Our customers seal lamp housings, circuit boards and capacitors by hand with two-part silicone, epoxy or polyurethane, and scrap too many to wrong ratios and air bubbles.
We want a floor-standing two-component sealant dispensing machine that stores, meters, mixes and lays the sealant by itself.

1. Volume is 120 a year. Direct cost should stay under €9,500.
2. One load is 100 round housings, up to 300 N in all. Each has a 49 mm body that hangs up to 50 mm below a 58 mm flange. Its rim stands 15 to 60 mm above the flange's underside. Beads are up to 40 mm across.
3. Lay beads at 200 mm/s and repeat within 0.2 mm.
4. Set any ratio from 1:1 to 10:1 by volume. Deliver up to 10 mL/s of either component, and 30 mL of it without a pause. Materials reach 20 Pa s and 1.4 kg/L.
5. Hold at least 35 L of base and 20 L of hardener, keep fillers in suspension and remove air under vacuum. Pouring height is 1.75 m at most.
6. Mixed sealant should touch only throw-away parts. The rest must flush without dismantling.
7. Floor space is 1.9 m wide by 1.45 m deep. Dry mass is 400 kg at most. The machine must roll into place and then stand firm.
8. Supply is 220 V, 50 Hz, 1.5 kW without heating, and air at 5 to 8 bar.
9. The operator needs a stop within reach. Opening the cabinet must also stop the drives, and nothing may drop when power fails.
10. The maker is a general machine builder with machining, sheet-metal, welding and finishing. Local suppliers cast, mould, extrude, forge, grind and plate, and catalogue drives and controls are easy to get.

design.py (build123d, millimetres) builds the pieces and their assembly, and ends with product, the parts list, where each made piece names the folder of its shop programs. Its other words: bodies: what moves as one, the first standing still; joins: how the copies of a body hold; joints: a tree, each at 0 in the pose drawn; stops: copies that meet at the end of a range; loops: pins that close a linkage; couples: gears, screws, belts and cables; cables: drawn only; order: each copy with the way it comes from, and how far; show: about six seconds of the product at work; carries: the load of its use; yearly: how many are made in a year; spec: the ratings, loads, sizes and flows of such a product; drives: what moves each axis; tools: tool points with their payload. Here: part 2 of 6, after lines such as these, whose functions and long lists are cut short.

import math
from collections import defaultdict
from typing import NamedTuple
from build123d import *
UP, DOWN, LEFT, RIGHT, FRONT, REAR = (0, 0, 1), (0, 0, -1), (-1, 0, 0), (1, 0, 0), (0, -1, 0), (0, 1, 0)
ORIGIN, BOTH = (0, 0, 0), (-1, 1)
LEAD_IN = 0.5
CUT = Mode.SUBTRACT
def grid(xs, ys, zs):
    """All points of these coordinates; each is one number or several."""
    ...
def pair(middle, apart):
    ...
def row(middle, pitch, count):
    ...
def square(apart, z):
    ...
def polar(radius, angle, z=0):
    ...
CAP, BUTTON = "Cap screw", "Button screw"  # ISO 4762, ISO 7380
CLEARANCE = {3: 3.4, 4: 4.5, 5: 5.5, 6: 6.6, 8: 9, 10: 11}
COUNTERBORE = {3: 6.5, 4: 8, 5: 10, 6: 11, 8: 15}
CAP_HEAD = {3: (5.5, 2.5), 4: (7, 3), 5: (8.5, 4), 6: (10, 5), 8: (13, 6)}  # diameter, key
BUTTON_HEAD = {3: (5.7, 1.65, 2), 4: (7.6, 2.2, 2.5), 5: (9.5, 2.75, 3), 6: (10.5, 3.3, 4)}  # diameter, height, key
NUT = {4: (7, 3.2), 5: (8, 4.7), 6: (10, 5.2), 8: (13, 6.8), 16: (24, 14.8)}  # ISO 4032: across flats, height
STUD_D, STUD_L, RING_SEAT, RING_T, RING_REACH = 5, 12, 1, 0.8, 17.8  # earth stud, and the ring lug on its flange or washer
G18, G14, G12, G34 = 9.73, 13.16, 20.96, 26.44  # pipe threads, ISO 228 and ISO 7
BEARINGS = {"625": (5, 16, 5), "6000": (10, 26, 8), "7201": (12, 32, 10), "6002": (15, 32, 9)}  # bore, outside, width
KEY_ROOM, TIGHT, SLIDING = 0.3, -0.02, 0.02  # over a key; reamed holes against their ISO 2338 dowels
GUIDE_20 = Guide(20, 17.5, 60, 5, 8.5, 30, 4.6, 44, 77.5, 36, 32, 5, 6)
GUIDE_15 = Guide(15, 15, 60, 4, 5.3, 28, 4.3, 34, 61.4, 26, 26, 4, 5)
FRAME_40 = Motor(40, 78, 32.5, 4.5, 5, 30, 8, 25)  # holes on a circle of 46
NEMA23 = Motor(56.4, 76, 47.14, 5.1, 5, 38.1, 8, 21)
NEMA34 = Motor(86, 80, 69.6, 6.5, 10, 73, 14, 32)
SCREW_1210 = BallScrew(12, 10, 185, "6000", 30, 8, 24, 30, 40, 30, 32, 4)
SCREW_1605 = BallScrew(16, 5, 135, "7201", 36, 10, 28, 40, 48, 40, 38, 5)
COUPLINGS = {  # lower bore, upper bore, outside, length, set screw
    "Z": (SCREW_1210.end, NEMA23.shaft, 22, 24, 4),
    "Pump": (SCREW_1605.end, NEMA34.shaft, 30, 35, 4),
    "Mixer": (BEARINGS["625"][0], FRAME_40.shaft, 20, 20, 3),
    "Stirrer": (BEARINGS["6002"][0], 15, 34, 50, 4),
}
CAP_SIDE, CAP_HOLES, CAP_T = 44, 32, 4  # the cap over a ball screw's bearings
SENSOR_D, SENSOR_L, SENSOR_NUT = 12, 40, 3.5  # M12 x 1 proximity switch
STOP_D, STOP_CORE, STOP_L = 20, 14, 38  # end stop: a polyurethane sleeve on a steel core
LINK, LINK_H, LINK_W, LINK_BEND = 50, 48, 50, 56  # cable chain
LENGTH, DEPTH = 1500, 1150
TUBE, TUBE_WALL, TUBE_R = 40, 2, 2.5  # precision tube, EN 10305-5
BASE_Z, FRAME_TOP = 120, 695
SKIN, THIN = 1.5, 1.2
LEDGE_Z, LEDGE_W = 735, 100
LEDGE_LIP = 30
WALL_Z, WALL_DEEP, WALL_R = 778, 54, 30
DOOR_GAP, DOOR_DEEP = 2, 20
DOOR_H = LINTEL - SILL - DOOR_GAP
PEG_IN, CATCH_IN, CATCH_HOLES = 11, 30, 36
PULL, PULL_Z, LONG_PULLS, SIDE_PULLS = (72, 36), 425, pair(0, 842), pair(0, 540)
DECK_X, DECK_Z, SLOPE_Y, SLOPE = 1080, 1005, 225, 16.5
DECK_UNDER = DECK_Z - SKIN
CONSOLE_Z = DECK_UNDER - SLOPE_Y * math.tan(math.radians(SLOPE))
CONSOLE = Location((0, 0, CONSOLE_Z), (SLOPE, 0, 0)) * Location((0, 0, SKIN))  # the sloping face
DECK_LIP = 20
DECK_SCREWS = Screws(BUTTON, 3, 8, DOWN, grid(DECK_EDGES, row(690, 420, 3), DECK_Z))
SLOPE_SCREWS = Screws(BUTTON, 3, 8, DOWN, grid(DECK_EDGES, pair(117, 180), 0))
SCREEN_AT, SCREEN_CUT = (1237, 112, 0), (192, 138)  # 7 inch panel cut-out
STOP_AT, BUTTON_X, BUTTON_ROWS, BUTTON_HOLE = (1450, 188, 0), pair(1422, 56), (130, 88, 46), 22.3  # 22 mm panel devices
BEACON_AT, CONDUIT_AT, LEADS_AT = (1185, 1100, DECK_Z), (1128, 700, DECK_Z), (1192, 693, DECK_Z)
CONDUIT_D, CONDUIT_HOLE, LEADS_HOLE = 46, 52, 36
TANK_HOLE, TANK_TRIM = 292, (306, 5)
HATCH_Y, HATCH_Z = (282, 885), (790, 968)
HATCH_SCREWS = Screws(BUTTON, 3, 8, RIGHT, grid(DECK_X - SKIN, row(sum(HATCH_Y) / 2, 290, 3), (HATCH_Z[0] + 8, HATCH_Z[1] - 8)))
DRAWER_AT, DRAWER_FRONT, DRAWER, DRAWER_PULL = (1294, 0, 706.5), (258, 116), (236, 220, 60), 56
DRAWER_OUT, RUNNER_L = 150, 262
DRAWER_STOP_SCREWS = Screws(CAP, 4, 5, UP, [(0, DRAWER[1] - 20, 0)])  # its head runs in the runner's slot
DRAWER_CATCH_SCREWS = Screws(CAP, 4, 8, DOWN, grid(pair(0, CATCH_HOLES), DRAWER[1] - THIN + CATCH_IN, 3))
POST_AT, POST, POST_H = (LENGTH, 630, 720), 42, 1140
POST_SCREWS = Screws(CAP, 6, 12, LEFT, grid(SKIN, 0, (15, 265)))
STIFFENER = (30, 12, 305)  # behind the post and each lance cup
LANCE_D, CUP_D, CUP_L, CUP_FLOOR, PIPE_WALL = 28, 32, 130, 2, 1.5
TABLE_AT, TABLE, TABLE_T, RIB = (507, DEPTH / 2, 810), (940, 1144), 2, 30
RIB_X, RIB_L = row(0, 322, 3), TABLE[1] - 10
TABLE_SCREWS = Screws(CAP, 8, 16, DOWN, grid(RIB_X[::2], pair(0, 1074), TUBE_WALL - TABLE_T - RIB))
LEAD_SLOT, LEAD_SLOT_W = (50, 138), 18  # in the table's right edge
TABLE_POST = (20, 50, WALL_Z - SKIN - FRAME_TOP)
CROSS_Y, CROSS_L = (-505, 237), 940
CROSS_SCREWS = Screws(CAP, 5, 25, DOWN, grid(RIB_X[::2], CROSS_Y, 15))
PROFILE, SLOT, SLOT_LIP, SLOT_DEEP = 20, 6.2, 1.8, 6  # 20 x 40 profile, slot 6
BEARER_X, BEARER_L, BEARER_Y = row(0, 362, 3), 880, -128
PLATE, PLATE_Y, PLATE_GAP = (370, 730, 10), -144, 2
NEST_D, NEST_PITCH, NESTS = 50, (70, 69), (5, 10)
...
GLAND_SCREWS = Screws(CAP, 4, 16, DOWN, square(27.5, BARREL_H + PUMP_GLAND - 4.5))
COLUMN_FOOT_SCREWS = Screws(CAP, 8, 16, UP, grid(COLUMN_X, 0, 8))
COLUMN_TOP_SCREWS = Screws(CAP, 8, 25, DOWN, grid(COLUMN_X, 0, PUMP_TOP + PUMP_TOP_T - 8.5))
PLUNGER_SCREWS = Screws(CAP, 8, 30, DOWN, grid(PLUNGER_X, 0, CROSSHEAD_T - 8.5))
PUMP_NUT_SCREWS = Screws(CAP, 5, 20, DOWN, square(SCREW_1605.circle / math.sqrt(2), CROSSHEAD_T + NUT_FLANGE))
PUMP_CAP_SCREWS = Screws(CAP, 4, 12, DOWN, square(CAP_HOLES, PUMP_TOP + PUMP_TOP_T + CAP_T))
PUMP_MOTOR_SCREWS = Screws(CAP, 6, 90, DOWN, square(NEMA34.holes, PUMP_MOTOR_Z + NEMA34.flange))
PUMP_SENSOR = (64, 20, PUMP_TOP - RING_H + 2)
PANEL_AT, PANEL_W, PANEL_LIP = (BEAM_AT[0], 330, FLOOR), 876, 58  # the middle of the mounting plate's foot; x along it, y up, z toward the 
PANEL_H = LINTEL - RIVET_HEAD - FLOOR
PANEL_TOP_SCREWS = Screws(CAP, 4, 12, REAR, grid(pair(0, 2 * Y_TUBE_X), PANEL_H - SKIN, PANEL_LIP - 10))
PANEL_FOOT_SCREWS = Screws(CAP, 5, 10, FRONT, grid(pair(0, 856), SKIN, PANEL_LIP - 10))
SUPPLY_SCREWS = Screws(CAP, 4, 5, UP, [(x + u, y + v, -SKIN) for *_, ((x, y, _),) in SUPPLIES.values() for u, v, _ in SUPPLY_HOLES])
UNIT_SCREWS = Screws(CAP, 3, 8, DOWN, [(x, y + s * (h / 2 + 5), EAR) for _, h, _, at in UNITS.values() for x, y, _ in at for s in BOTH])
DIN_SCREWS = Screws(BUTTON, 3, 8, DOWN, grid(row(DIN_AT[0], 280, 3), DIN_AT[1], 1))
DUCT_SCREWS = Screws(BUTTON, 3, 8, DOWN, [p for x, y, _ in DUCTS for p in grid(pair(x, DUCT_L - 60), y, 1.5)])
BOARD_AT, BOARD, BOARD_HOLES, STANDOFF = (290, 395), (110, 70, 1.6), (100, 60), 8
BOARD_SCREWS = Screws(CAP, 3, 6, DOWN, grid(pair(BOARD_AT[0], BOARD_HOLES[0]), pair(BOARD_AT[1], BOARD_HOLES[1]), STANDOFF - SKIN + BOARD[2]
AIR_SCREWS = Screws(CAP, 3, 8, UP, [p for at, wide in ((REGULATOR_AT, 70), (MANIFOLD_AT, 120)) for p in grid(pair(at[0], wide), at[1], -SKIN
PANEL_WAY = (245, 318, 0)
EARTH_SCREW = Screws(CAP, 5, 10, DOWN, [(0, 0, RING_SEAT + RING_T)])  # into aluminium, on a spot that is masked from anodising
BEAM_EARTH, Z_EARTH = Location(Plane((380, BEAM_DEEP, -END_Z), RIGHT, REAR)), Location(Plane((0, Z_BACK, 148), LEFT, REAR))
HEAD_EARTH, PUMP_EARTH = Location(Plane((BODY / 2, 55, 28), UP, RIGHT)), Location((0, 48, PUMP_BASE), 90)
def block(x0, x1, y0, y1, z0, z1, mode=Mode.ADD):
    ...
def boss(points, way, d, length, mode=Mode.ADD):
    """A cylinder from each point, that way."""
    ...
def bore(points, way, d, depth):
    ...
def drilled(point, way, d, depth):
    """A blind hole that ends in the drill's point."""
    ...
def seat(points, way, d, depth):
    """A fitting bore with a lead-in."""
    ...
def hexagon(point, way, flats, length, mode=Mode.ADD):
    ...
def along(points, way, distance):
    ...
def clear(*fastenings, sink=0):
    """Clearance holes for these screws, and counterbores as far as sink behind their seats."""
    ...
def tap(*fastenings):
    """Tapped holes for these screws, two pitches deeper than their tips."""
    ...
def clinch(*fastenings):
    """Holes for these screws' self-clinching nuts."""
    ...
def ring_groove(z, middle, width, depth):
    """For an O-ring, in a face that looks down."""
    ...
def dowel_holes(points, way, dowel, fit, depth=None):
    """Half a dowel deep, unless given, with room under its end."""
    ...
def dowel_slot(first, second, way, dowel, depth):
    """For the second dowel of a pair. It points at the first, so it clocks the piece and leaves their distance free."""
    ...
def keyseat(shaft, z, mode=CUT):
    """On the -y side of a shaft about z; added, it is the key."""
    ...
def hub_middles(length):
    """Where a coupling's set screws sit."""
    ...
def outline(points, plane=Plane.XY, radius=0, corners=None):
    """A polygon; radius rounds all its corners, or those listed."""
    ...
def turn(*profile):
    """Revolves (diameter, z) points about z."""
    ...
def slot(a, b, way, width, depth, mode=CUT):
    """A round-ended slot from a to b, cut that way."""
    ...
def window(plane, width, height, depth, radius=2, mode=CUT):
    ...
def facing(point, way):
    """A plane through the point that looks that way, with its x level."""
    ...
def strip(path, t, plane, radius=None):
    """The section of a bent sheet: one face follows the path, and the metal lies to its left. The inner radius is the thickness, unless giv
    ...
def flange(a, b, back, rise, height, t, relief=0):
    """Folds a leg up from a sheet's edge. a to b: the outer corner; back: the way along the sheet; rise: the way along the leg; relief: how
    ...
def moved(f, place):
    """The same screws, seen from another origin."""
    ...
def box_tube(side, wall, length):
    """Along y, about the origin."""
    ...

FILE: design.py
def make_front_cap():
    with BuildPart() as cap:
        extrude(strip([(DECK_X, WALL_Z), (0, WALL_Z), (0, FRAME_TOP)], SKIN, Plane.XZ.offset(-SKIN), WALL_R - SKIN), amount=WALL_DEEP - SKIN, dir=REAR)
        clear(moved(TABLE_SCREWS, Location(TABLE_AT)))
    return cap.part


def make_rear_cap():
    with BuildPart() as cap:
        left = TABLE_AT[0] - TABLE[0] / 2
        extrude(strip([(DECK_X, WALL_Z), (left, WALL_Z), (left, LEDGE_Z)], SKIN, Plane.XZ.offset(SKIN - DEPTH)), amount=WALL_DEEP - SKIN, dir=FRONT)
        clear(moved(TABLE_SCREWS, Location(TABLE_AT)))
        bore(grid(pair(BEAM_AT[0], 2 * Y_RAIL_X), BED_Y + Y_STOP_SCREWS.seats[1][1], WALL_Z), DOWN, STOP_D + 4, SKIN)  # the way in for the end stops
    return cap.part


def make_ledge():
    half, top = (DEPTH - SKIN - WALL_DEEP) / 2, LEDGE_Z - FRAME_TOP
    with BuildPart() as ledge:
        extrude(strip([(LEDGE_W, top - LEDGE_LIP), (LEDGE_W, top), (0, top), (0, 0)], SKIN, Plane.XZ), amount=half, both=True)
        for y in row(170, 40, 3):
            slot((14, y, top), (30, y, top), DOWN, 12, SKIN)
    return ledge.part


def make_console_wall(x, inward):
    slope = Vector(0, SLOPE_Y, DECK_UNDER - CONSOLE_Z).normalized()
    low, crest = Vector(x, 0, CONSOLE_Z), Vector(x, SLOPE_Y, DECK_UNDER)
    with BuildPart() as wall:
        shape = [(SKIN, FRAME_TOP), (DEPTH - SKIN, FRAME_TOP), (DEPTH - SKIN, DECK_UNDER), (SLOPE_Y, DECK_UNDER), (SKIN, CONSOLE_Z + SKIN * slope.Z / slope.Y)]
        extrude(outline(shape, Plane.YZ.offset(x)), amount=SKIN, dir=inward)
        flange(crest + Vector(0, 3, 0), (x, DEPTH - SKIN - 1, DECK_UNDER), DOWN, inward, DECK_LIP, SKIN, 3)
        flange(low + slope * 4, crest - slope * 3, (0, slope.Z, -slope.Y), inward, DECK_LIP, SKIN, 3)
        clinch(DECK_SCREWS, moved(SLOPE_SCREWS, CONSOLE))
        if x == DECK_X:
            window(facing((x, sum(HATCH_Y) / 2, sum(HATCH_Z) / 2), RIGHT), HATCH_Y[1] - HATCH_Y[0] - 36, HATCH_Z[1] - HATCH_Z[0] - 36, SKIN, 10)
            clinch(HATCH_SCREWS)
        else:
            clear(moved(POST_SCREWS, Location(POST_AT)))
    return wall.part


def make_stiffener():
    """It stands on the right lintel, against the console's outer wall."""
    with BuildPart() as bar:
        block(-SKIN - STIFFENER[0], -SKIN, *pair(0, STIFFENER[1]), FRAME_TOP, FRAME_TOP + STIFFENER[2])
        tap(moved(POST_SCREWS, Location((0, 0, POST_AT[2]))))
    return bar.part


def make_hatch():
    with BuildPart() as hatch:
        window(facing((DECK_X, sum(HATCH_Y) / 2, sum(HATCH_Z) / 2), LEFT), HATCH_Y[1] - HATCH_Y[0], HATCH_Z[1] - HATCH_Z[0], SKIN, mode=Mode.ADD)
        clear(HATCH_SCREWS)
    return hatch.part


def make_deck():
    face = Plane(CONSOLE)
    with BuildPart() as deck:
        extrude(strip([(0, CONSOLE_Z), (SLOPE_Y, DECK_UNDER), (DEPTH, DECK_UNDER)], SKIN, Plane.YZ.offset(DECK_X)), amount=LENGTH - DECK_X, dir=RIGHT)
        bore([(x, y, DECK_Z) for x, y, _ in TANKS.values()], DOWN, TANK_HOLE, SKIN)
        middle = Vector(*TANKS["B"][:2], DECK_Z)
        for angle in CLAMP_ANGLES:  # room for the sunk tank's swing bolts
            slot(middle + Vector(polar(TANK_D / 2, angle)), middle + Vector(polar(CLAMP_R + 18, angle)), DOWN, 36, SKIN)
        for at, d in ((BEACON_AT, BUTTON_HOLE), (CONDUIT_AT, CONDUIT_HOLE), (LEADS_AT, LEADS_HOLE)):
            bore(at, DOWN, d, SKIN)
        window(Plane(CONSOLE * Location(SCREEN_AT)), *SCREEN_CUT, -SKIN)
        bore([face.from_local_coords(p) for p in [STOP_AT, *grid(BUTTON_X, BUTTON_ROWS, 0)]], -face.z_dir, BUTTON_HOLE, SKIN)
        clear(DECK_SCREWS, moved(SLOPE_SCREWS, CONSOLE))
    return deck.part


def make_door(width, pulls, pegs, earth, vents=False):
    """A lift-off panel. Its face lies on y = 0 and its foot on z = 0."""
    half, edge = width / 2, 2 * THIN + 0.5
    with BuildPart() as door:
        block(-half, half, 0, THIN, 0, DOOR_H)
        for z, back in ((0, UP), (DOOR_H, DOWN)):
            flange((edge - half, 0, z), (half - edge, 0, z), back, REAR, DOOR_DEEP, THIN, edge)
        for s in BOTH:
            flange((s * half, 0, edge), (s * half, 0, DOOR_H - edge), (-s, 0, 0), REAR, DOOR_DEEP, THIN, edge)
        for x in pulls:
            window(facing((x, 0, PULL_Z), REAR), *PULL, THIN)
        bore(grid(pegs, PEG_IN, 0), UP, 8, THIN)
        bore((earth, PEG_IN, 0), UP, STUD_D, THIN)
        for x, _, z in grid(pair(0, 500), 0, row(330, 16, 6)) if vents else []:
            slot((x - 70, 0, z), (x + 70, 0, z), REAR, 6, THIN)
    return door.part


def make_drawer_runner():
    half, high = DRAWER[0] / 2 + 0.5 + SKIN, DRAWER[2] + 0.5 + SKIN
    with BuildPart() as runner:
        extrude(strip([(12 - half, high), (-half, high), (-half, -SKIN), (half, -SKIN), (half, high), (half - 12, high)], SKIN, Plane.XZ.offset(-SKIN)), amount=RUNNER_L, dir=REAR)
        stop, play = DRAWER_STOP_SCREWS.seats[0][1], 0.3
        slot(*grid(0, (stop + play, stop + play - DRAWER_OUT), 0), DOWN, CAP_HEAD[4][0] + 2 * play, SKIN)
        clinch(DRAWER_CATCH_SCREWS)
    return runner.part


def make_runner_foot():
    with BuildPart() as foot:
        block(*pair(0, DRAWER[0] - 20), 4, TUBE - 4, FRAME_TOP - DRAWER_AT[2], -SKIN)
    return foot.part


def make_drawer_tray():
    half, end, edge = DRAWER[0] / 2, DRAWER[1], 2 * SKIN + 0.5
    with BuildPart() as tray:
        block(-half, half, SKIN, end, 0, SKIN)
        for s in BOTH:
            flange((s * half, SKIN, 0), (s * half, end - edge, 0), (-s, 0, 0), UP, DRAWER[2], SKIN, edge)
        flange((edge - half, end, 0), (half - edge, end, 0), FRONT, UP, DRAWER[2] - 4, SKIN, edge)
        clinch(DRAWER_STOP_SCREWS)
    return tray.part


def make_drawer_front():
    with BuildPart() as front:
        window(facing((0, 0, DRAWER_FRONT[1] / 2 - 4), REAR), *DRAWER_FRONT, SKIN, mode=Mode.ADD)
        window(facing((0, 0, DRAWER_PULL), REAR), *PULL, SKIN)
    return front.part


def make_hose_post():
    """A perforated channel beside the deck, to which hoses are tied."""
    half = POST / 2
    with BuildPart() as post:
        extrude(strip([(POST, half), (0, half), (0, -half), (POST, -half)], SKIN, Plane.XY), amount=POST_H, dir=UP)
        clear(POST_SCREWS)
        for z in row(POST_H - 420, 100, 8):
            bore(grid(0, pair(0, 20), z + 50), RIGHT, 8, SKIN)
            slot((0, -6, z - 14), (0, 6, z + 14), RIGHT, 8, SKIN)
    return post.part


def make_round_tube(d, wall, length):
    with BuildPart() as tube:
        boss((0, 0, 0), UP, d, length)
        Hole(d / 2 - wall)
    return tube.part


def make_cup_floor():
    with BuildPart() as floor:
        boss((0, 0, 0), DOWN, CUP_D, CUP_FLOOR)
    return floor.part


def make_cradle():
    left, right = DECK_X + TUBE - TANKS["A"][0], LENGTH - TUBE - TANKS["A"][0]
    top, low = FRAME_TOP - 8 - TANK_FLOOR, CRADLE_Z - TANK_FLOOR
    with BuildPart() as cradle:
        extrude(strip([(left, top), (left, low), (right, low), (right, top)], CRADLE_T, Plane.XZ), amount=CRADLE_W / 2, both=True)
        clear(TANK_SCREWS)
        bore((0, 0, low), UP, 70, CRADLE_T)
    return cradle.part


def make_mounting_plate():
    with BuildPart() as plate:
        extrude(strip([(0, PANEL_LIP), (0, -SKIN), (PANEL_H, -SKIN), (PANEL_H, PANEL_LIP)], SKIN, Plane.YZ), amount=PANEL_W / 2, both=True)
        clear(PANEL_TOP_SCREWS, PANEL_FOOT_SCREWS, SUPPLY_SCREWS)
        clinch(UNIT_SCREWS, DIN_SCREWS, DUCT_SCREWS, AIR_SCREWS)
        bore([(x, y, 0) for x, y, _ in BOARD_SCREWS.seats], DOWN, 4.2, SKIN)
        bore(PANEL_WAY, DOWN, CONDUIT_HOLE, SKIN)
    return plate.part


def make_output_board():
    with BuildPart() as board:
        window(Plane.XY, BOARD[0], BOARD[1], BOARD[2], mode=Mode.ADD)
        bore(grid(pair(0, BOARD_HOLES[0]), pair(0, BOARD_HOLES[1]), 0), UP, 3.2, BOARD[2])
    return board.part


# ---------------------------------------------------------------- Table and fixture
def make_table_post():
    """It stands on the origin, with its screw hole toward -y."""
    with BuildPart() as post:
        block(*pair(0, TABLE_POST[0]), *pair(0, TABLE_POST[1]), 0, TABLE_POST[2])
        bore((0, -11, TABLE_POST[2]), DOWN, TABLE_SCREWS.d, 16)
        for d, depth in ((SENSOR_D, 28), (10, TABLE_POST[1])):
            bore((0, -TABLE_POST[1] / 2, Y_SENSOR_Z - FRAME_TOP), REAR, d, depth)
        bore((-TABLE_POST[0] / 2, 16, Y_SENSOR_Z - FRAME_TOP), RIGHT, 10, TABLE_POST[0])  # for a switch's lead
    return post.part


def make_table():
    (x, y), edge = (TABLE[0] / 2, TABLE[1] / 2), 2 * TABLE_T + 0.5
    with BuildPart() as table:
        block(-x, x, -y, y, -TABLE_T, 0)
        for s in BOTH:
            flange((s * x, edge - y, 0), (s * x, y - edge, 0), (-s, 0, 0), DOWN, RIB + TABLE_T, TABLE_T, edge)
            flange((edge - x, s * y, 0), (x - edge, s * y, 0), (0, -s, 0), DOWN, RIB + TABLE_T, TABLE_T, edge)
        bore([(x, y, 0) for x, y, _ in TABLE_SCREWS.seats], DOWN, COUNTERBORE[8], TABLE_T)
        clear(CROSS_SCREWS, Y_TRAY_SCREWS)
        slot(*grid(x, LEAD_SLOT, -TABLE_T - RIB / 2), LEFT, LEAD_SLOT_W, TABLE_T)
    return table.part


def make_table_rib():
    ends = sorted({y for _, y, _ in TABLE_SCREWS.seats})
    with BuildPart() as rib:
        box_tube(RIB, TUBE_WALL, RIB_L)
        bore(grid(0, ends, 0), UP, COUNTERBORE[8], RIB)
        bore(grid(0, ends, 0), DOWN, CLEARANCE[8], RIB)
        bore(grid(0, CROSS_Y, 0), UP, CLEARANCE[5], RIB)
        bore(grid(0, CROSS_Y, 0), DOWN, COUNTERBORE[8], RIB)  # for the nut and its socket
    return rib.part


def profile_section(plane):
    """Twice as wide as high, with six slots."""
    half = [(SLOT / 2, -1), (SLOT / 2, SLOT_LIP), (5.5, SLOT_LIP), (5.5, 3.2), (2.7, SLOT_DEEP)]
    groove = outline(half + [(-u, v) for u, v in half[::-1]])
    with BuildSketch(plane, mode=Mode.PRIVATE) as section:
        RectangleRounded(2 * PROFILE, PROFILE, 1)
        with Locations(*[Location((x, -s * PROFILE / 2), 90 - 90 * s) for x in pair(0, PROFILE) for s in BOTH], *[Location((s * PROFILE, 0), 90 * s) for s in BOTH]):
            add(groove, mode=CUT)
        with GridLocations(PROFILE, 1, 2, 1):
            Circle(2.1, mode=CUT)
        RectangleRounded(10, 6, 1, mode=CUT)
    return section.sketch


def make_cross_rail():
    with BuildPart() as rail:
        extrude(profile_section(Plane.YZ.shift_origin((0, 0, PROFILE / 2))), amount=CROSS_L / 2, both=True)
        clear(CROSS_SCREWS._replace(seats=grid(RIB_X[::2], 0, CROSS_SCREWS.seats[0][2])), sink=7)
    return rail.part


def make_bearer():
    with BuildPart() as rail:
        extrude(profile_section(Plane((0, 0, PROFILE), x_dir=UP, z_dir=REAR)), amount=BEARER_L / 2, both=True)
    return rail.part


def make_fixture_plate():
    """Its outer edge is toward -x."""
    with BuildPart() as plate:
        block(*pair(0, PLATE[0]), *pair(0, PLATE[1]), 0, PLATE[2])
        with GridLocations(*NEST_PITCH, *NESTS):
            Hole(NEST_D / 2)
        bore(grid(PLATE_FIX, PLATE_PINS, 0), UP, PLATE_PIN, PLATE[2])
        clear(PLATE_SCREWS, sink=PLATE[2] / 2)
    return plate.part


def make_plate_stop():
    """It hangs over the top of a bearer."""
    (leg, t, length), side = PLATE_STOP, -PROFILE / 2
    with BuildPart() as stop:
        extrude(outline([(side, 0), (side - t + leg, 0), (side - t + leg, t), (side - t, t), (side - t, t - leg), (side, t - leg)], Plane.XZ), amount=length / 2, both=True)
        clear(PLATE_STOP_SCREWS)
    return stop.part


def make_y_tray():
    x, low = TABLE[0] / 2, WALL_Z - TABLE_AT[2]
    with BuildPart() as tray:
        extrude(strip([(x, -4), (x, low), (x + LINK_W + 10, low)], SKIN, Plane.XZ.offset(-TABLE[1] / 2)), amount=420, dir=FRONT)
        clear(Y_TRAY_SCREWS)
        clinch(Y_FIXED_SCREWS)
    return tray.part


# ---------------------------------------------------------------- Y axis
def make_rail_bed():
    """The seats and datum shoulders of both beds are milled in line once the frame is welded."""
    with BuildPart() as bed:
        block(*pair(0, BED[0]), *pair(0, BED[1]), 0, BED[2])
        block(-BED[0] / 2, -GUIDE_20.width / 2, *pair(0, BED[1]), BED[2], BED[2] + DATUM)
        for f in (Y_RAIL_SCREWS, Y_STOP_SCREWS):
            bore(f.seats, DOWN, f.d, 2 * STOP_L)
    return bed.part


def shaft_jaw():
    """Open at the top, so that the cross shaft drops in with its bearings and pulleys."""
    slot((0, 0, 0), (0, 30, 0), UP, Y_SHAFT_D + 2, LUG_T)
    bore([(x, y, 0) for x, y, _ in FLANGE_UNIT_SCREWS.seats], UP, FLANGE_UNIT_SCREWS.d, LUG_T)


def make_bearing_lug():
    """Flat on xy, about the cross shaft."""
    with BuildPart() as lug:
        extrude(outline([(-38, LUG_LOW + 6), (NIP_TO, LUG_LOW + 6), (NIP_TO, 20), (-38, 20)], radius=5), amount=LUG_T)
        shaft_jaw()
        bore(NIP_SCREWS.seats, DOWN, NIP_SCREWS.d, NIP_T)
    return lug.part


def make_idler_plate():
    """Its slots tension the belt."""
    with BuildPart() as plate:
        extrude(outline([(-80, LUG_LOW + 4), (16, LUG_LOW + 4), (16, 16), (-NIP_TO, 16), (-80, -26)], radius=5), amount=LUG_T / 2, both=True)
        Hole(4)
        bore([(-x, y, z) for x, y, z in NIP_SCREWS.seats], DOWN, NIP_SCREWS.d, NIP_T + LUG_T)
        for x in IDLER_BOLTS:
            slot((x - IDLER_SLIDE / 2, LUG_LOW + TUBE / 2, LUG_T), (x + IDLER_SLIDE / 2, LUG_LOW + TUBE / 2, LUG_T), DOWN, CLEARANCE[6], 2 * LUG_T)
    return plate.part


def make_nip_guard():
    """It lies between the belt's runs, 2 off the wheel's flanges, so that no finger is drawn in; the wheel's axis is z."""
    with BuildPart() as guard:
        block(NIP_FROM, NIP_TO, *pair(0, NIP_H), 0, NIP_T)
        clear(NIP_SCREWS)
    return guard.part


def make_y_motor_lug():
    """It carries the cross shaft's middle bearing; its slots tension the motor's belt."""
    nose, knee = TUBE - Y_SHAFT_Y, LUG_LOW + TUBE - 5
    with BuildPart() as lug:
        extrude(outline([(nose, LUG_LOW + 5), (38, LUG_LOW + 5), (38, 20), (-38, 20), (-38, knee), (nose, knee)], radius=4, corners=[1, 2, 3, 4]), amount=LUG_T)
        shaft_jaw()
        for x, y, _ in Y_PLATE_SCREWS.seats:
            slot(*grid(x, pair(y, IDLER_SLIDE), 0), UP, CLEARANCE[6], LUG_T)
    return lug.part


def make_y_motor_plate():
    half, top = NEMA34.side / 2 + 1, Y_PLATE_SCREWS.seats[0][1] + 10
    with BuildPart() as plate:
        extrude(outline([(-half, top), (half, top), (half, -Y_DROP - half), (-half, -Y_DROP - half)], Plane.XY.offset(LUG_T), 6), amount=LUG_T)
        bore((0, -Y_DROP, LUG_T), UP, NEMA34.pilot + 0.4, LUG_T)
        tap(Y_MOTOR_SCREWS, Y_PLATE_SCREWS)
    return plate.part


def make_y_shaft():
    """Keyed to all three pulleys, it keeps the bridge square."""
    end = Y_SHAFT_L / 2
    with BuildPart() as shaft:
        turn((0, -end), (Y_SHAFT_D - 1, -end), (Y_SHAFT_D, 0.5 - end), (Y_SHAFT_D, end - 0.5), (Y_SHAFT_D - 1, end), (0, end))
        for z in Y_KEYS_X:
            keyseat(Y_SHAFT_D, z)
    return shaft.part


def make_cross_plate():
    with BuildPart() as plate:
        block(*pair(0, BEAM_L), *FOOT_Y, FOOT_Z, FOOT_Z + CROSS_T)
        for x in row(0, 215, 3):
            window(Plane.XY.shift_origin((x, FOOT_MID, 0)).offset(FOOT_Z), 185, 120, CROSS_T, 20)
        clear(Y_RUNNER_SCREWS, Y_CLAMP_SCREWS, sink=6)
        tap(*FOOT_SCREWS.values())
        for s in BOTH:
            dowel_holes(FOOT_DOWELS[s], (-s, 0, 0), END_DOWEL, TIGHT)
    return plate.part


def make_upright(side):
    top, inner = BEAM_H / 2 + SKIN, side * BEAM_L / 2
    with BuildPart() as upright:
        shape = [(FOOT_Y[1], FOOT_Z), (FOOT_Y[1], top), (UPRIGHT_FRONT, top), (UPRIGHT_FRONT, -top), (FOOT_Y[0], UPRIGHT_KNEE), (FOOT_Y[0], FOOT_Z)]
        extrude(outline(shape, Plane.YZ.offset(inner), 15, [3]), amount=UPRIGHT_T, dir=(side, 0, 0))
        clear(BEAM_SCREWS[side], FOOT_SCREWS[side], sink=10)
        for first, second in (BEAM_DOWELS[side], FOOT_DOWELS[side]):
            dowel_holes(first, (side, 0, 0), END_DOWEL, SLIDING)
            dowel_slot(first, second, (side, 0, 0), END_DOWEL, END_SLOT_DEEP)
        tap(STRIP_SCREWS)
    return upright.part


# ---------------------------------------------------------------- Beam and X axis
def make_beam():
    half, waist, datum = BEAM_H / 2, 32, -RAIL_Z - GUIDE_15.width / 2
    with BuildPart() as beam:
        with BuildSketch(Plane.YZ):
            add(outline([(0, -half), (BEAM_DEEP, -half), (BEAM_DEEP, -waist), (WEB, -waist), (WEB, waist), (BEAM_DEEP, waist), (BEAM_DEEP, half), (0, half)], radius=1))
            add(outline([(0, datum), (-DATUM, datum), (-DATUM, datum - 4), (0, datum - 4)]))
            with Locations(*grid(18.5, pair(0, 115), 0)):  # the hollows carry the sensors' leads
                RectangleRounded(17, 23, 2, mode=CUT)
        extrude(amount=BEAM_L / 2, both=True)
        bore(X_STOP_SCREWS.seats, REAR, X_STOP_SCREWS.d, STOP_L + WEB + 1)
        tap(X_RAIL_SCREWS, X_TRAY_SCREWS, Y_HOOK_SCREWS, LAMP_SCREWS, *BEAM_SCREWS.values(), moved(EARTH_SCREW, BEAM_EARTH))
        for s in BOTH:
            dowel_holes(BEAM_DOWELS[s], (-s, 0, 0), END_DOWEL, TIGHT)
        tap(COVER_SCREWS, COVER_MID_SCREWS, moved(COVER_SCREWS, Location((0, 0, 0), (0, 180, 0))))
        bore(X_MOTOR_SCREWS.seats, FRONT, X_MOTOR_SCREWS.d, 2 * WEB)
        bore((X_MOTOR_X, 0, 0), REAR, NEMA23.pilot + 0.1, WEB)
        slot((X_IDLER_X - IDLER_SLIDE / 2, 0, 0), (X_IDLER_X + IDLER_SLIDE / 2, 0, 0), REAR, CLEARANCE[8], WEB)
        bore(X_SENSORS, REAR, SENSOR_D, 2 * BEAM_DEEP)
    return beam.part


def make_beam_cover():
    top = BEAM_H / 2 + SKIN
    with BuildPart() as cover:
        extrude(strip([(BEAM_DEEP, top), (UPRIGHT_FRONT, top), (UPRIGHT_FRONT, LIP_Z)], SKIN, Plane.YZ), amount=BEAM_L / 2 - 0.5, both=True)
        clear(COVER_SCREWS, COVER_MID_SCREWS)
    return cover.part


def make_beam_strip():
    front, between = UPRIGHT_FRONT - SKIN, BEAM_L / 2 - 2
    with BuildPart() as cover:
        block(*pair(0, BEAM_L + 2 * UPRIGHT_T), front, UPRIGHT_FRONT, *pair(0, STRIP_H))
        for s in BOTH:
            flange((-between, front, s * STRIP_H / 2), (between, front, s * STRIP_H / 2), (0, 0, -s), REAR, 12, SKIN, UPRIGHT_T + 2)
        clear(STRIP_SCREWS)
    return cover.part


def make_x_tray():
    low, back = X_CHAIN_AT[2] - LINK_H / 2 - SKIN, X_CHAIN_AT[1] + LINK_W / 2 + 5
    with BuildPart() as tray:
        extrude(strip([(BEAM_DEEP, 9 - END_Z), (BEAM_DEEP, low), (back, low), (back, low + 16)], SKIN, Plane.YZ.offset(-BEAM_L / 2 + 4)), amount=450, dir=RIGHT)
        clear(X_TRAY_SCREWS)
        clinch(X_FIXED_SCREWS)
    return tray.part

def make_y_hook():
    with BuildPart() as hook:
        path = [(BEAM_DEEP, 8 - END_Z), (BEAM_DEEP, Y_HOOK_Z - HOOK_T), (Y_MOVING_SCREWS.seats[0][1] + 8, Y_HOOK_Z - HOOK_T)]
        extrude(strip(path, HOOK_T, Plane.YZ.offset(Y_CHAIN_AT[0] - BEAM_AT[0])), amount=LINK_W / 2, both=True)
        clear(Y_HOOK_SCREWS)
        bore(X_SENSORS[1], REAR, SENSOR_D, 2 * BEAM_DEEP)
        clinch(Y_MOVING_SCREWS)
    return hook.part


# ---------------------------------------------------------------- Carriage and Z axis
def make_saddle():
    """Its finger works the far limit switch."""
    x, z = SADDLE[0] / 2, SADDLE[1] / 2
    with BuildPart() as saddle:
        extrude(outline([(-x, -z), (FLAG_X, -z), (FLAG_X, 12 - z), (x, 12 - z), (x, z), (-x, z)], Plane.XZ.offset(-SADDLE_Y), 6, [3]), amount=SADDLE[2], dir=REAR)
        clear(X_RUNNER_SCREWS, X_CLAMP_SCREWS, sink=5)
        bore(Z_BASE_SCREWS.seats, REAR, Z_BASE_SCREWS.d, -Z_FACE)
        bore(SPACER_DOWELS, REAR, SPACER_DOWEL[0] + TIGHT, SADDLE[2])
    return saddle.part


def make_saddle_spacer():
    """It sets only the distance: the dowels pass through it with play and locate the Z base."""
    with BuildPart() as spacer:
        block(*pair(0, Z_W), Z_BACK, SADDLE_Y, *pair(0, SPACER_T))
        clear(moved(Z_BASE_SCREWS, Location((0, 0, SPACER_Z))))
        bore(along(SPACER_DOWELS, UP, SPACER_Z), FRONT, SPACER_DOWEL[0] + SPACER_PLAY, SPACER_DOWEL[1])
    return spacer.part


def make_z_base():
    with BuildPart() as base:
        block(*pair(0, Z_W), Z_FACE, Z_BACK, Z_LOW, Z_TOP)
        clear(Z_BASE_SCREWS, Z_BLOCK_SCREWS, sink=6)
        for f in (Z_RAIL_SCREWS, Z_STOP_SCREWS, MAST_SCREWS, moved(EARTH_SCREW, Z_EARTH)):
            bore(f.seats, f.way, f.d, 2 * STOP_L)
        bore(SPACER_DOWELS, FRONT, SPACER_DOWEL[0] + SLIDING, -Z_FACE)
        bore(Z_DATUMS, REAR, SMALL_DOWEL[0] + TIGHT, Z_BACK - Z_FACE)
        tap(Z_PLATE_SCREWS, *Z_COVER_SCREWS.values())
        bore(Z_SENSOR, REAR, SENSOR_D, SENSOR_L)
    return base.part


def bearing_seat(at, size):
    """For a pair of bearings that go in from above; at is under the lip."""
    _, outside, width = BEARINGS[size]
    bore(at, UP, outside - 5, SEAT_LIP)
    seat(along([at], UP, SEAT_LIP + 2 * width), DOWN, outside, 2 * width)


def make_z_bearing_block():
    with BuildPart() as housing:
        block(-32, 32, Z_SCREW_Y - 24, Z_FACE, Z_BLOCK_Z, Z_SHOULDER + 16)
        bearing_seat((0, Z_SCREW_Y, Z_BLOCK_Z), SCREW_1210.bearing)
        tap(Z_BLOCK_SCREWS, Z_CAP_SCREWS)
    return housing.part


def make_bearing_cap():
    with BuildPart() as cap:
        window(Plane.XY, CAP_SIDE, CAP_SIDE, CAP_T, 4, Mode.ADD)
        Hole(11.5)
        bore(square(CAP_HOLES, 0), UP, CLEARANCE[4], CAP_T)
    return cap.part


def make_z_motor_plate():
    with BuildPart() as plate:
        block(*pair(0, Z_W), Z_COVER_Y - 1, Z_BACK, Z_TOP, Z_MOTOR_Z)
        bore((0, Z_SCREW_Y, Z_TOP), UP, NEMA23.pilot + 0.1, Z_MOTOR_Z - Z_TOP)
        clear(Z_PLATE_SCREWS)
        bore(Z_MOTOR_SCREWS.seats, DOWN, Z_MOTOR_SCREWS.d, 20)
    return plate.part


def make_z_slide():
    x, nose, step = SLIDE[0] / 2, SLIDE_NOSE / 2, SLIDE_FRONT + SLIDE_STEP
    with BuildPart() as slide:
        shape = [(-x, SLIDE_BACK), (-x, step), (-nose, step), (-nose, SLIDE_FRONT), (nose, SLIDE_FRONT), (nose, step), (x, step), (x, SLIDE_BACK)]
        extrude(outline(shape, Plane.XY.offset(SLIDE_Z)), amount=SLIDE[2] / 2, both=True)
        seat((0, Z_SCREW_Y, SLIDE_Z + SLIDE[2] / 2), DOWN, SCREW_1210.nut_d + 0.1, SLIDE[2])
        clear(Z_RUNNER_SCREWS, sink=SLIDE[1])
        tap(Z_NUT_SCREWS, moved(HEAD_SCREWS, Location(Vector(HEAD_AT) - Vector(CARRIAGE_AT))))
    return slide.part


def make_z_cover():
    x = Z_W / 2 + SKIN
    with BuildPart() as cover:
        extrude(strip([(-x, Z_BACK), (-x, Z_COVER_Y), (x, Z_COVER_Y), (x, Z_BACK)], SKIN, Plane.XY.offset(Z_LOW)), amount=Z_TOP - Z_LOW - 1, dir=UP)
        window(facing((0, Z_COVER_Y, Z_RAIL_Z), REAR), SLIDE_NOSE + 4, Z_RANGE[1] - Z_RANGE[0] + SLIDE[2] + 6, SKIN)
        clear(*Z_COVER_SCREWS.values())
    return cover.part


def make_chain_mast():
    back, edge = MAST_Y + MAST_T, 2 * MAST_T + 1
    with BuildPart() as mast:
        path = [(X_CHAIN_AT[1] + LINK_W / 2 + 3, MAST_TOP), (MAST_Y, MAST_TOP), (MAST_Y, MAST_LOW + MAST_T), (Z_BACK + MAST_T, MAST_LOW + MAST_T), (Z_BACK + MAST_T, MAST_LOW + 32)]
        extrude(strip(path, MAST_T, Plane.YZ.offset(MAST_X[0])), amount=MAST_X[1] - MAST_X[0], dir=RIGHT)
        block(MAST_X[0] - edge, MAST_X[0], MAST_Y, back, MAST_LOW + 2 * edge, MAST_TOP - 3 * edge)
        flange((MAST_X[0] - edge, MAST_Y, MAST_LOW + 2 * edge), (MAST_X[0] - edge, MAST_Y, MAST_TOP - 3 * edge), RIGHT, REAR, 70, MAST_T)
        block(MAST_X[0] - MAST_TAB, MAST_X[0], X_CHAIN_AT[1] - LINK_W / 2, path[0][0], MAST_TOP - MAST_T, MAST_TOP)  # under the chain's end
        clear(MAST_SCREWS)
        bore([(x, MAST_Y, z) for x, _, z in MAST_SCREWS.seats], REAR, 8, MAST_T)  # ways for the driver
        window(facing((MAST_X[0] + 20, MAST_Y, MAST_TOP - 48), REAR), 24, 48, MAST_T, 8)
        clinch(X_MOVING_SCREWS, HOLDER_SCREWS)
    return mast.part


# ---------------------------------------------------------------- Mixing head
def make_head_plate():
    (low, knee, top), half = HEAD_PLATE_Z, HEAD_PLATE_W / 2
    with BuildPart() as plate:
        extrude(outline([(-26, low), (26, low), (half, knee), (half, top), (-half, top), (-half, knee)], Plane.XZ.offset(-PLATE_FACE), 3, [0, 1, 3, 4]), amount=PLATE_BACK - PLATE_FACE, dir=REAR)
        for x in pair(0, HEAD_SLOTS):
            slot((x, PLATE_FACE, knee + 6), (x, PLATE_FACE, 70), REAR, CLEARANCE[5], 10)
        bore(grid(0, PLATE_FACE, [*HEAD_HOLES, CLIP_Z]), REAR, 5, 10)
    return plate.part


def make_valve_mount():
    with BuildPart() as mount:
        block(*pair(0, BODY), BODY / 2, PLATE_FACE, 0, BODY_H)
        clear(MOUNT_SCREWS, sink=8)
        tap(BODY_SCREWS, moved(EARTH_SCREW, HEAD_EARTH))
    return mount.part


def make_valve_body():
    """A and B keep their own passages down to the nose; the flush enters each behind its valve's seal."""
    run, rise = VEE_FACE / 2 * math.sin(math.radians(VEE)), VEE_FACE / 2 * math.cos(math.radians(VEE))
    half = [(VEE_AT[0] + run, 0), (VEE_AT[0] + run, VEE_AT[2] - rise), (BODY / 2, VEE_AT[2] + rise), (BODY / 2, BODY_H)]
    reach = (VEE_AT[0] - PORT_X) / math.cos(math.radians(VEE))
    with BuildPart() as body:
        extrude(outline(half + [(-x, z) for x, z in half[::-1]], Plane.XZ, 8.5, [2, 5]), amount=BODY / 2, both=True)
        bore((0, 0, BODY_H), DOWN, SPINDLE_D + 0.2, BODY_H)
        bore((0, 0, BODY_H), DOWN, SPINDLE_RELIEF, SPINDLE_SEATS[SPINDLE_BUSH][0])
        for d, (top, floor) in SPINDLE_SEATS.items():
            seat((0, 0, BODY_H - top), DOWN, d, floor - top)
        for s, valve in VALVES.items():
            face = Plane(valve)
            drilled(face.origin, -face.z_dir, POCKET_D, VALVE_STROKE + 4)
            drilled(face.origin, -face.z_dir, PORT_D, reach)
            drilled((s * PORT_X, 0, 0), UP, PORT_D, VEE_AT[2] - reach * math.sin(math.radians(VEE)) + PORT_D / 2 + 0.5)
            bore(FLUSH_PORTS[s], REAR, G18, 9)
            bore(FLUSH_PORTS[s], REAR, 2, BODY / 2)
            tap(moved(VALVE_SCREWS, valve))
        dowel_holes(NOSE_DOWELS, UP, SMALL_DOWEL, TIGHT)
        clear(BODY_SCREWS)
        tap(MIXER_SCREWS, NOSE_SCREWS)
    return body.part


def make_valve_block():
    _, seal_d, seal_l = VALVE_SEAL
    with BuildPart() as chamber:
        block(*pair(0, VALVE), *pair(0, VALVE), 0, VALVE_L)
        Hole(POCKET_D / 2)
        seat((0, 0, 0), UP, seal_d, seal_l + BACKUP_T)
        seat((0, 0, VALVE_L), DOWN, seal_d, seal_l)
        ring_groove(0, sum(FACE_RING), *FACE_GROOVE)
        bore((0, -VALVE / 2, VALVE_L / 2), REAR, G14, 11)
        drilled((0, -VALVE / 2, VALVE_L / 2), REAR, 11.8, 13.1)
        clear(VALVE_SCREWS, sink=5)
        tap(CYLINDER_SCREWS)
    return chamber.part


def make_valve_gland():
    with BuildPart() as gland:
        block(*pair(0, VALVE), *pair(0, VALVE), VALVE_L, VALVE_L + GLAND_L)
        Hole(VALVE_ROD / 2 + 0.1)
        bore((0, 0, VALVE_L + 3), UP, 14, GLAND_L)
        bore((0, -VALVE / 2, VALVE_L + 7.5), REAR, 3.4, VALVE / 2)  # shows a leak before it reaches the cylinder
        clear(CYLINDER_SCREWS)
    return gland.part


def make_valve_rod():
    """Pushed in, its neck opens the front seal; drawn back, its head shuts it and sucks material back."""
    d, top = VALVE_ROD, VALVE_L + GLAND_L
    with BuildPart() as rod:
        turn((0, -2), (d - 1, -2), (d, -1), (d, 6), (3, 10), (3, 16), (d, 20), (d, top), (4, top), (4, top + 7.5), (3, top + 8), (0, top + 8))
    return rod.part


def make_lantern():
    with BuildPart() as lantern:
        block(*pair(0, BODY), *pair(0, BODY), BODY_H, MIXER_Z)
        Hole(BEARINGS["625"][1] / 2 - 1)
        seat((0, 0, MIXER_Z), DOWN, FRAME_40.pilot + 0.1, LANTERN_H - 3)
        bore((0, -BODY / 2, MIXER_Z - FRAME_40.reach), REAR, 18, BODY)  # reaches the coupling's screws
        clear(MIXER_SCREWS)
    return lantern.part


def make_spindle():
    """Its pointed tongue finds the mixing element's slot, and turns the element into line."""
    top, (thick, long, point) = MIXER_Z - FRAME_40.reach - 0.5, TONGUE
    with BuildPart() as spindle:
        turn((0, SPINDLE_END), (1, SPINDLE_END), (SPINDLE_D, SPINDLE_END + point), (SPINDLE_D, top - 0.5), (SPINDLE_D - 1, top), (0, top))
        for s in BOTH:
            block(s * thick / 2, s * SPINDLE_D, -SPINDLE_D, SPINDLE_D, SPINDLE_END, SPINDLE_END + long, CUT)
    return spindle.part


def make_nose():
    """The spindle's seal sits in its tip, so that mixed sealant stays in the throw-away tube; what passes the seal shows at the weep hole."""
    under, bore_d, (relief, wide), ports = NOSE_SCREWS.seats[0][2], SPINDLE_D + 0.2, NOSE_RELIEF, grid(pair(0, 2 * PORT_X), 0, 0)
    with BuildPart() as nose:  # M22 x 1.5, for a bell-mouth mixing tube
        turn((bore_d, 0), (BODY - 2, 0), (BODY - 2, under), (relief, under), (relief, under - wide), (NOSE_D, under - wide), (NOSE_D, NOSE_END + 1), (NOSE_D - 2, NOSE_END), (TIP_D, NOSE_END), (TIP_D, TIP_END), (bore_d, TIP_END))
        bore((0, 0, TIP_END), UP, *SPINDLE_SEAL[1:])
        bore(ports, DOWN, PORT_D, -TIP_END)
        bore(ports, DOWN, *NOSE_RING_SEAT)
        bore(NOSE_DOWELS[0], DOWN, SMALL_DOWEL[0] + SLIDING, -under)
        dowel_slot(*NOSE_DOWELS, DOWN, SMALL_DOWEL, -under)
        bore((0, 0, WEEP[2]), polar(1, WEEP[1]), WEEP[0], BODY)
        clear(NOSE_SCREWS)
    return nose.part


def make_mixer_sleeve():
    """The long nut that holds the mixing tube."""
    with BuildPart() as sleeve:
        turn((NOSE_D, -8), (SLEEVE_D, -8), (SLEEVE_D, -34), (22, -40), (18, SLEEVE_END), (SLEEVE_BORE, SLEEVE_END), (SLEEVE_BORE, BELL_END), (NOSE_D - 1.5, BELL_END), (NOSE_D - 1.5, -8 - SLEEVE_THREAD), (NOSE_D, -8 - SLEEVE_THREAD))
    return sleeve.part


# ---------------------------------------------------------------- Tanks and stirrers
def tank_depth(tank):
    """From the lid's top to the floor."""
    return TANKS[tank][2] - TANK_FLOOR


def make_tank_shell(tank):
    with BuildPart() as shell:
        boss((0, 0, -LID_T - FLANGE_T), DOWN, TANK_D + 2 * TANK_WALL, tank_depth(tank) - LID_T - FLANGE_T)
        Hole(TANK_D / 2)
    return shell.part


def make_tank_floor():
    with BuildPart() as floor:
        boss((0, 0, 0), DOWN, TANK_D + 2 * TANK_WALL + 4, TANK_FLOOR_T)
        Hole(12)
    return floor.part


def clamp_slots():
    for angle in CLAMP_ANGLES:
        slot(polar(CLAMP_R, angle), polar(LID_D, angle), DOWN, 11, 2 * LID_T)


def make_tank_flange():
    """Its sealing face is skimmed after welding."""
    with BuildPart() as ring:
        boss((0, 0, -LID_T), DOWN, LID_D, FLANGE_T)
        Hole(TANK_D / 2)
        clamp_slots()
    return ring.part


def make_lid(tank):
    with BuildPart() as lid:
        boss((0, 0, 0), DOWN, LID_D, LID_T)
        Hole(18)
        bore((0, 0, -LID_T), UP, HOUSING_D + SEAT_PLAY, HOUSING_SEAT)
        bore(square(GEAR_HOLES, 0), DOWN, POST_D + SEAT_PLAY, POST_SEAT)
        clamp_slots()
        ring_groove(-LID_T, LID_SEAL_D, *LID_GROOVE)
        for port, (radius, angle, _) in LID_PORTS[tank].items():
            bore(polar(radius, angle), DOWN, PORT_SIZES[port], LID_T)
    return lid.part


def make_socket():
    """G3/4, under each funnel and each tank."""
    with BuildPart() as socket:
        turn((G34, 0), (NECK_D, 0), (NECK_D, 1 - NECK_L), (NECK_D - 2, -NECK_L), (G34, -NECK_L))
    return socket.part


def make_tank_foot():
    with BuildPart() as foot:
        turn((8, 0), (FOOT_STUD, 0), (FOOT_STUD, 1 - TANK_FOOT), (FOOT_STUD - 2, -TANK_FOOT), (8, -TANK_FOOT))
    return foot.part


def make_clevis():
    """About the swing bolt's pin, with x pointing away from the tank."""
    back = TANK_D / 2 + TANK_WALL - CLAMP_R
    with BuildPart() as clevis:
        extrude(strip([(11, 10), (back, 10), (back, -10), (11, -10)], CLEVIS_T, Plane.XY), amount=12, both=True)
        bore((0, -10, 0), REAR, CLEVIS_PIN, 20)
    return clevis.part


def make_stand_post():
    with BuildPart() as post:
        turn((0, -POST_SEAT), (POST_D - 1, -POST_SEAT), (POST_D, 0.5 - POST_SEAT), (POST_D, STAND_H), (8, STAND_H), (8, STAND_H - POST_THREAD), (0, STAND_H - POST_THREAD))
    return post.part


def make_stand_plate():
    with BuildPart() as plate:
        window(Plane.XY.offset(STAND_H), GEAR + 8, GEAR + 8, STAND_T, 8, Mode.ADD)
        Hole(20.2)
        clear(GEAR_SCREWS)
    return plate.part


def make_stirrer_housing():
    """The seal goes in from above, so that the vacuum draws it onto its floor."""
    ring, end, seal, floor = BEARINGS["6002"][1] - 0.02, JOURNAL_Z - 12, STIRRER_SEAL[1], JOURNAL_Z - STIRRER_SEAL[2] - 1
    with BuildPart() as housing:
        turn((ring + 2, HOUSING_SEAT - LID_T), (HOUSING_D, HOUSING_SEAT - LID_T), (HOUSING_D, end + 2), (HOUSING_D - 4, end), (seal - 2, end), (seal - 2, floor), (seal, floor), (seal, JOURNAL_Z - LEAD_IN), (seal + 1, JOURNAL_Z), (ring, JOURNAL_Z), (ring, -36), (ring + 2, -33))
    return housing.part


def blade_heights(tank):
    """The paddle near the floor, and the pitched blades half way up."""
    low = STIRRER_CLEAR + HUB_H / 2 - tank_depth(tank)
    return low, round(0.58 * low)


def make_stirrer_shaft(tank):
    end, journal = STIRRER_CLEAR - tank_depth(tank), BEARINGS["6002"][0]
    with BuildPart() as shaft:
        turn((0, end), (STIRRER_D - 1, end), (STIRRER_D, end + 0.5), (STIRRER_D, JOURNAL_Z), (journal, JOURNAL_Z), (journal, STIRRER_TOP - 0.5), (journal - 1, STIRRER_TOP), (0, STIRRER_TOP))
        bore(grid(-STIRRER_D, 0, blade_heights(tank)), RIGHT, CROSS_PIN, 2 * STIRRER_D)
        keyseat(journal, STIRRER_KEY_Z)
    return shaft.part


def make_coupling_guard():
    """It stands on the lid, shut in by the stand plate and the gear head's pilot."""
    with BuildPart() as guard:
        boss((0, 0, 0), UP, GUARD_D, GUARD_L)
        Hole(GUARD_D / 2 - PIPE_WALL)
        bore((0, 0, COUPLING_Z + hub_middles(COUPLINGS["Stirrer"][3])[1]), RIGHT, 6, GUARD_D)  # the way to the upper set screw
    return guard.part


def make_blade_hub():
    with BuildPart() as hub:
        Box(HUB, HUB, HUB_H)
        Hole(STIRRER_D / 2 + 0.25)
        bore((0, -HUB, 0), REAR, CROSS_PIN, 2 * HUB)
    return hub.part


def make_blade():
    half = BLADE[1] / 2
    with BuildPart() as blade:
        extrude(outline([(0, -half), (BLADE[0], -half), (BLADE[0], half), (0, half)], radius=8, corners=[1, 2]), amount=BLADE[2] / 2, both=True)
    return blade.part


def make_funnel():
    rim = FUNNEL_D / 2 - FUNNEL_T
    with BuildPart() as funnel:
        revolve(strip([(rim + FUNNEL_RIM, FUNNEL_H), (rim, FUNNEL_H), (rim, FUNNEL_CONE), (NECK_D / 2 + 1, 0), (FUNNEL_HOLE / 2, 0)], FUNNEL_T, Plane.XZ, 2), Axis.Z)
    return funnel.part


# ---------------------------------------------------------------- Metering pumps
def make_pump_base():
    """Its recesses locate the barrels and the columns."""
    with BuildPart() as base:
        window(Plane.XY, PUMP_L, 126, PUMP_BASE, 6, Mode.ADD)
        seat(grid(PLUNGER_X, 0, PUMP_BASE), DOWN, BARREL_D + PUMP_PLAY, SPIGOT)
        seat(grid(COLUMN_X, 0, PUMP_BASE), DOWN, COLUMN_D + SLIDING, SPIGOT)
        clear(PUMP_SCREWS)
        clear(COLUMN_FOOT_SCREWS, *[moved(BARREL_SCREWS, Location((x, 0, BARREL_Z))) for x in PLUNGER_X], sink=9)
        tap(moved(EARTH_SCREW, PUMP_EARTH))
    return base.part


def make_pump_barrel():
    seal_d, seal_floor = PUMP_SEAL[1], BARREL_H - SPIGOT - PUMP_SEAL[2]
    with BuildPart() as barrel:
        turn((0, 0), (BARREL_D, 0), (BARREL_D, BARREL_H), (seal_d + 1, BARREL_H), (seal_d, BARREL_H - LEAD_IN), (seal_d, seal_floor), (BARREL_BORE, seal_floor), (BARREL_BORE, BARREL_FLOOR), (0, BARREL_FLOOR))
        for s, (d, z, flat, length) in PUMP_PORTS.items():  # in at the bottom, out at the top, each on a flat for its bonded seal
            block(*pair(0, BARREL_D), s * flat, s * BARREL_D, *pair(z, length), CUT)
            bore((0, 0, z), (0, s, 0), d, BARREL_D)
        tap(BARREL_SCREWS, GLAND_SCREWS)
    return barrel.part


def make_pump_gland():
    """Its spigot centres it in the seal's bore."""
    top, low, guide, spigot = BARREL_H + PUMP_GLAND, BARREL_H - SPIGOT, PLUNGER_D + 0.1, PUMP_SEAL[1] - PUMP_PLAY
    with BuildPart() as gland:
        turn((guide, low), (spigot, low), (spigot, BARREL_H), (BARREL_D, BARREL_H), (BARREL_D, top), (guide + 2, top), (guide, top - 1))
        clear(GLAND_SCREWS, sink=5)
    return gland.part


def make_plunger():
    with BuildPart() as plunger:
        turn((8, 0), (PLUNGER_D, 0), (PLUNGER_D, 3 - PLUNGER_L), (PLUNGER_D - 2, -PLUNGER_L), (0, -PLUNGER_L), (0, -END_THREAD), (8, -END_THREAD))
    return plunger.part


def make_pump_column():
    low, top = BARREL_Z, PUMP_TOP + SPIGOT
    with BuildPart() as column:
        turn((8, low), (COLUMN_D - 1, low), (COLUMN_D, low + 0.5), (COLUMN_D, top - 0.5), (COLUMN_D - 1, top), (8, top), (8, top - END_THREAD), (0, top - END_THREAD), (0, low + END_THREAD), (8, low + END_THREAD))
    return column.part


def make_crosshead():
    with BuildPart() as head:
        block(*pair(0, PUMP_L), -30, 30, 0, CROSSHEAD_T)
        seat((0, 0, CROSSHEAD_T), DOWN, SCREW_1605.nut_d + 0.1, CROSSHEAD_T)
        seat(grid(COLUMN_X, 0, CROSSHEAD_T), DOWN, BUSH_D, CROSSHEAD_T)
        clear(PLUNGER_SCREWS, sink=9)
        tap(PUMP_NUT_SCREWS)
    return head.part


def make_pump_top():
    with BuildPart() as top:
        block(*pair(0, PUMP_L), -45, 45, PUMP_TOP, PUMP_TOP + PUMP_TOP_T)
        bearing_seat((0, 0, PUMP_TOP), SCREW_1605.bearing)
        seat(grid(COLUMN_X, 0, PUMP_TOP), UP, COLUMN_D + SLIDING, SPIGOT)
        clear(COLUMN_TOP_SCREWS, sink=9)
        tap(PUMP_CAP_SCREWS)
        bore(PUMP_MOTOR_SCREWS.seats, DOWN, PUMP_MOTOR_SCREWS.d, PUMP_MOTOR_Z)
        bore(PUMP_SENSOR, UP, SENSOR_D, SENSOR_L)
    return top.part


def make_pump_motor_plate():
    with BuildPart() as plate:
        window(Plane.XY.offset(PUMP_MOTOR_Z - PUMP_PLATE_T), 92, 92, PUMP_PLATE_T, 6, Mode.ADD)
        bore((0, 0, PUMP_MOTOR_Z), DOWN, NEMA34.pilot + 0.4, PUMP_PLATE_T)
        clear(PUMP_MOTOR_SCREWS)
    return plate.part


# ---------------------------------------------------------------- Bought: fasteners, guides, bearings and drives
def make_screw(kind, d, length):
    with BuildPart() as screw:
        if kind == CAP:
            (head, key), high = CAP_HEAD[d], d
            turn((0, -length), (0.8 * d, -length), (d, 0.1 * d - length), (d, 0), (head, 0), (head, 0.9 * d), (head - 0.2 * d, d), (0, d))
        else:
            head, high, key = BUTTON_HEAD[d]
            turn((0, -length), (0.8 * d, -length), (d, 0.1 * d - length), (d, 0), (head, 0), (head, 0.2 * high), (0.8 * head, 0.7 * high), (0.52 * head, high), (0, high))
        hexagon((0, 0, high), DOWN, key, 0.55 * high, CUT)
    return screw.part


def make_set_screw(d, length):
    with BuildPart() as screw:
        turn((0, -length), (0.75 * d, -length), (d, 0.12 * d - length), (d, 0), (0, 0))
        hexagon((0, 0, 0), DOWN, d / 2, 0.5 * d, CUT)
    return screw.part


def make_nut(d, flats=None, high=None):
    with BuildPart() as nut:
        hexagon((0, 0, 0), UP, flats or NUT[d][0], high or NUT[d][1])
        Hole(d / 2)
    return nut.part


def make_ring(inside, outside, length):
    """A washer, bush, spacer or pin."""
    with BuildPart() as ring:
        boss((0, 0, 0), UP, outside, length)
        if inside:
            Hole(inside / 2)
    return ring.part


def make_dowel(d, length):
    with BuildPart() as dowel:
        turn((0, 0), (0.9 * d, 0), (d, 0.16 * d), (d, length - 0.16 * d), (0.9 * d, length), (0, length))
    return dowel.part


def make_key(shaft):
    """As it lies in its seat."""
    with BuildPart() as key:
        keyseat(shaft, 0, Mode.ADD)
    return key.part


def make_bearing_inner(size):
    d, outside, width = BEARINGS[size]
    return make_ring(d, d + 0.32 * (outside - d), width)


def make_bearing_outer(size):
    d, outside, width = BEARINGS[size]
    inside, land = d + 0.32 * (outside - d) + 0.2, outside - 0.32 * (outside - d)
    with BuildPart() as ring:
        turn((inside, 0.3), (land, 0.3), (land, 0), (outside, 0), (outside, width), (land, width), (land, width - 0.3), (inside, width - 0.3))
    return ring.part
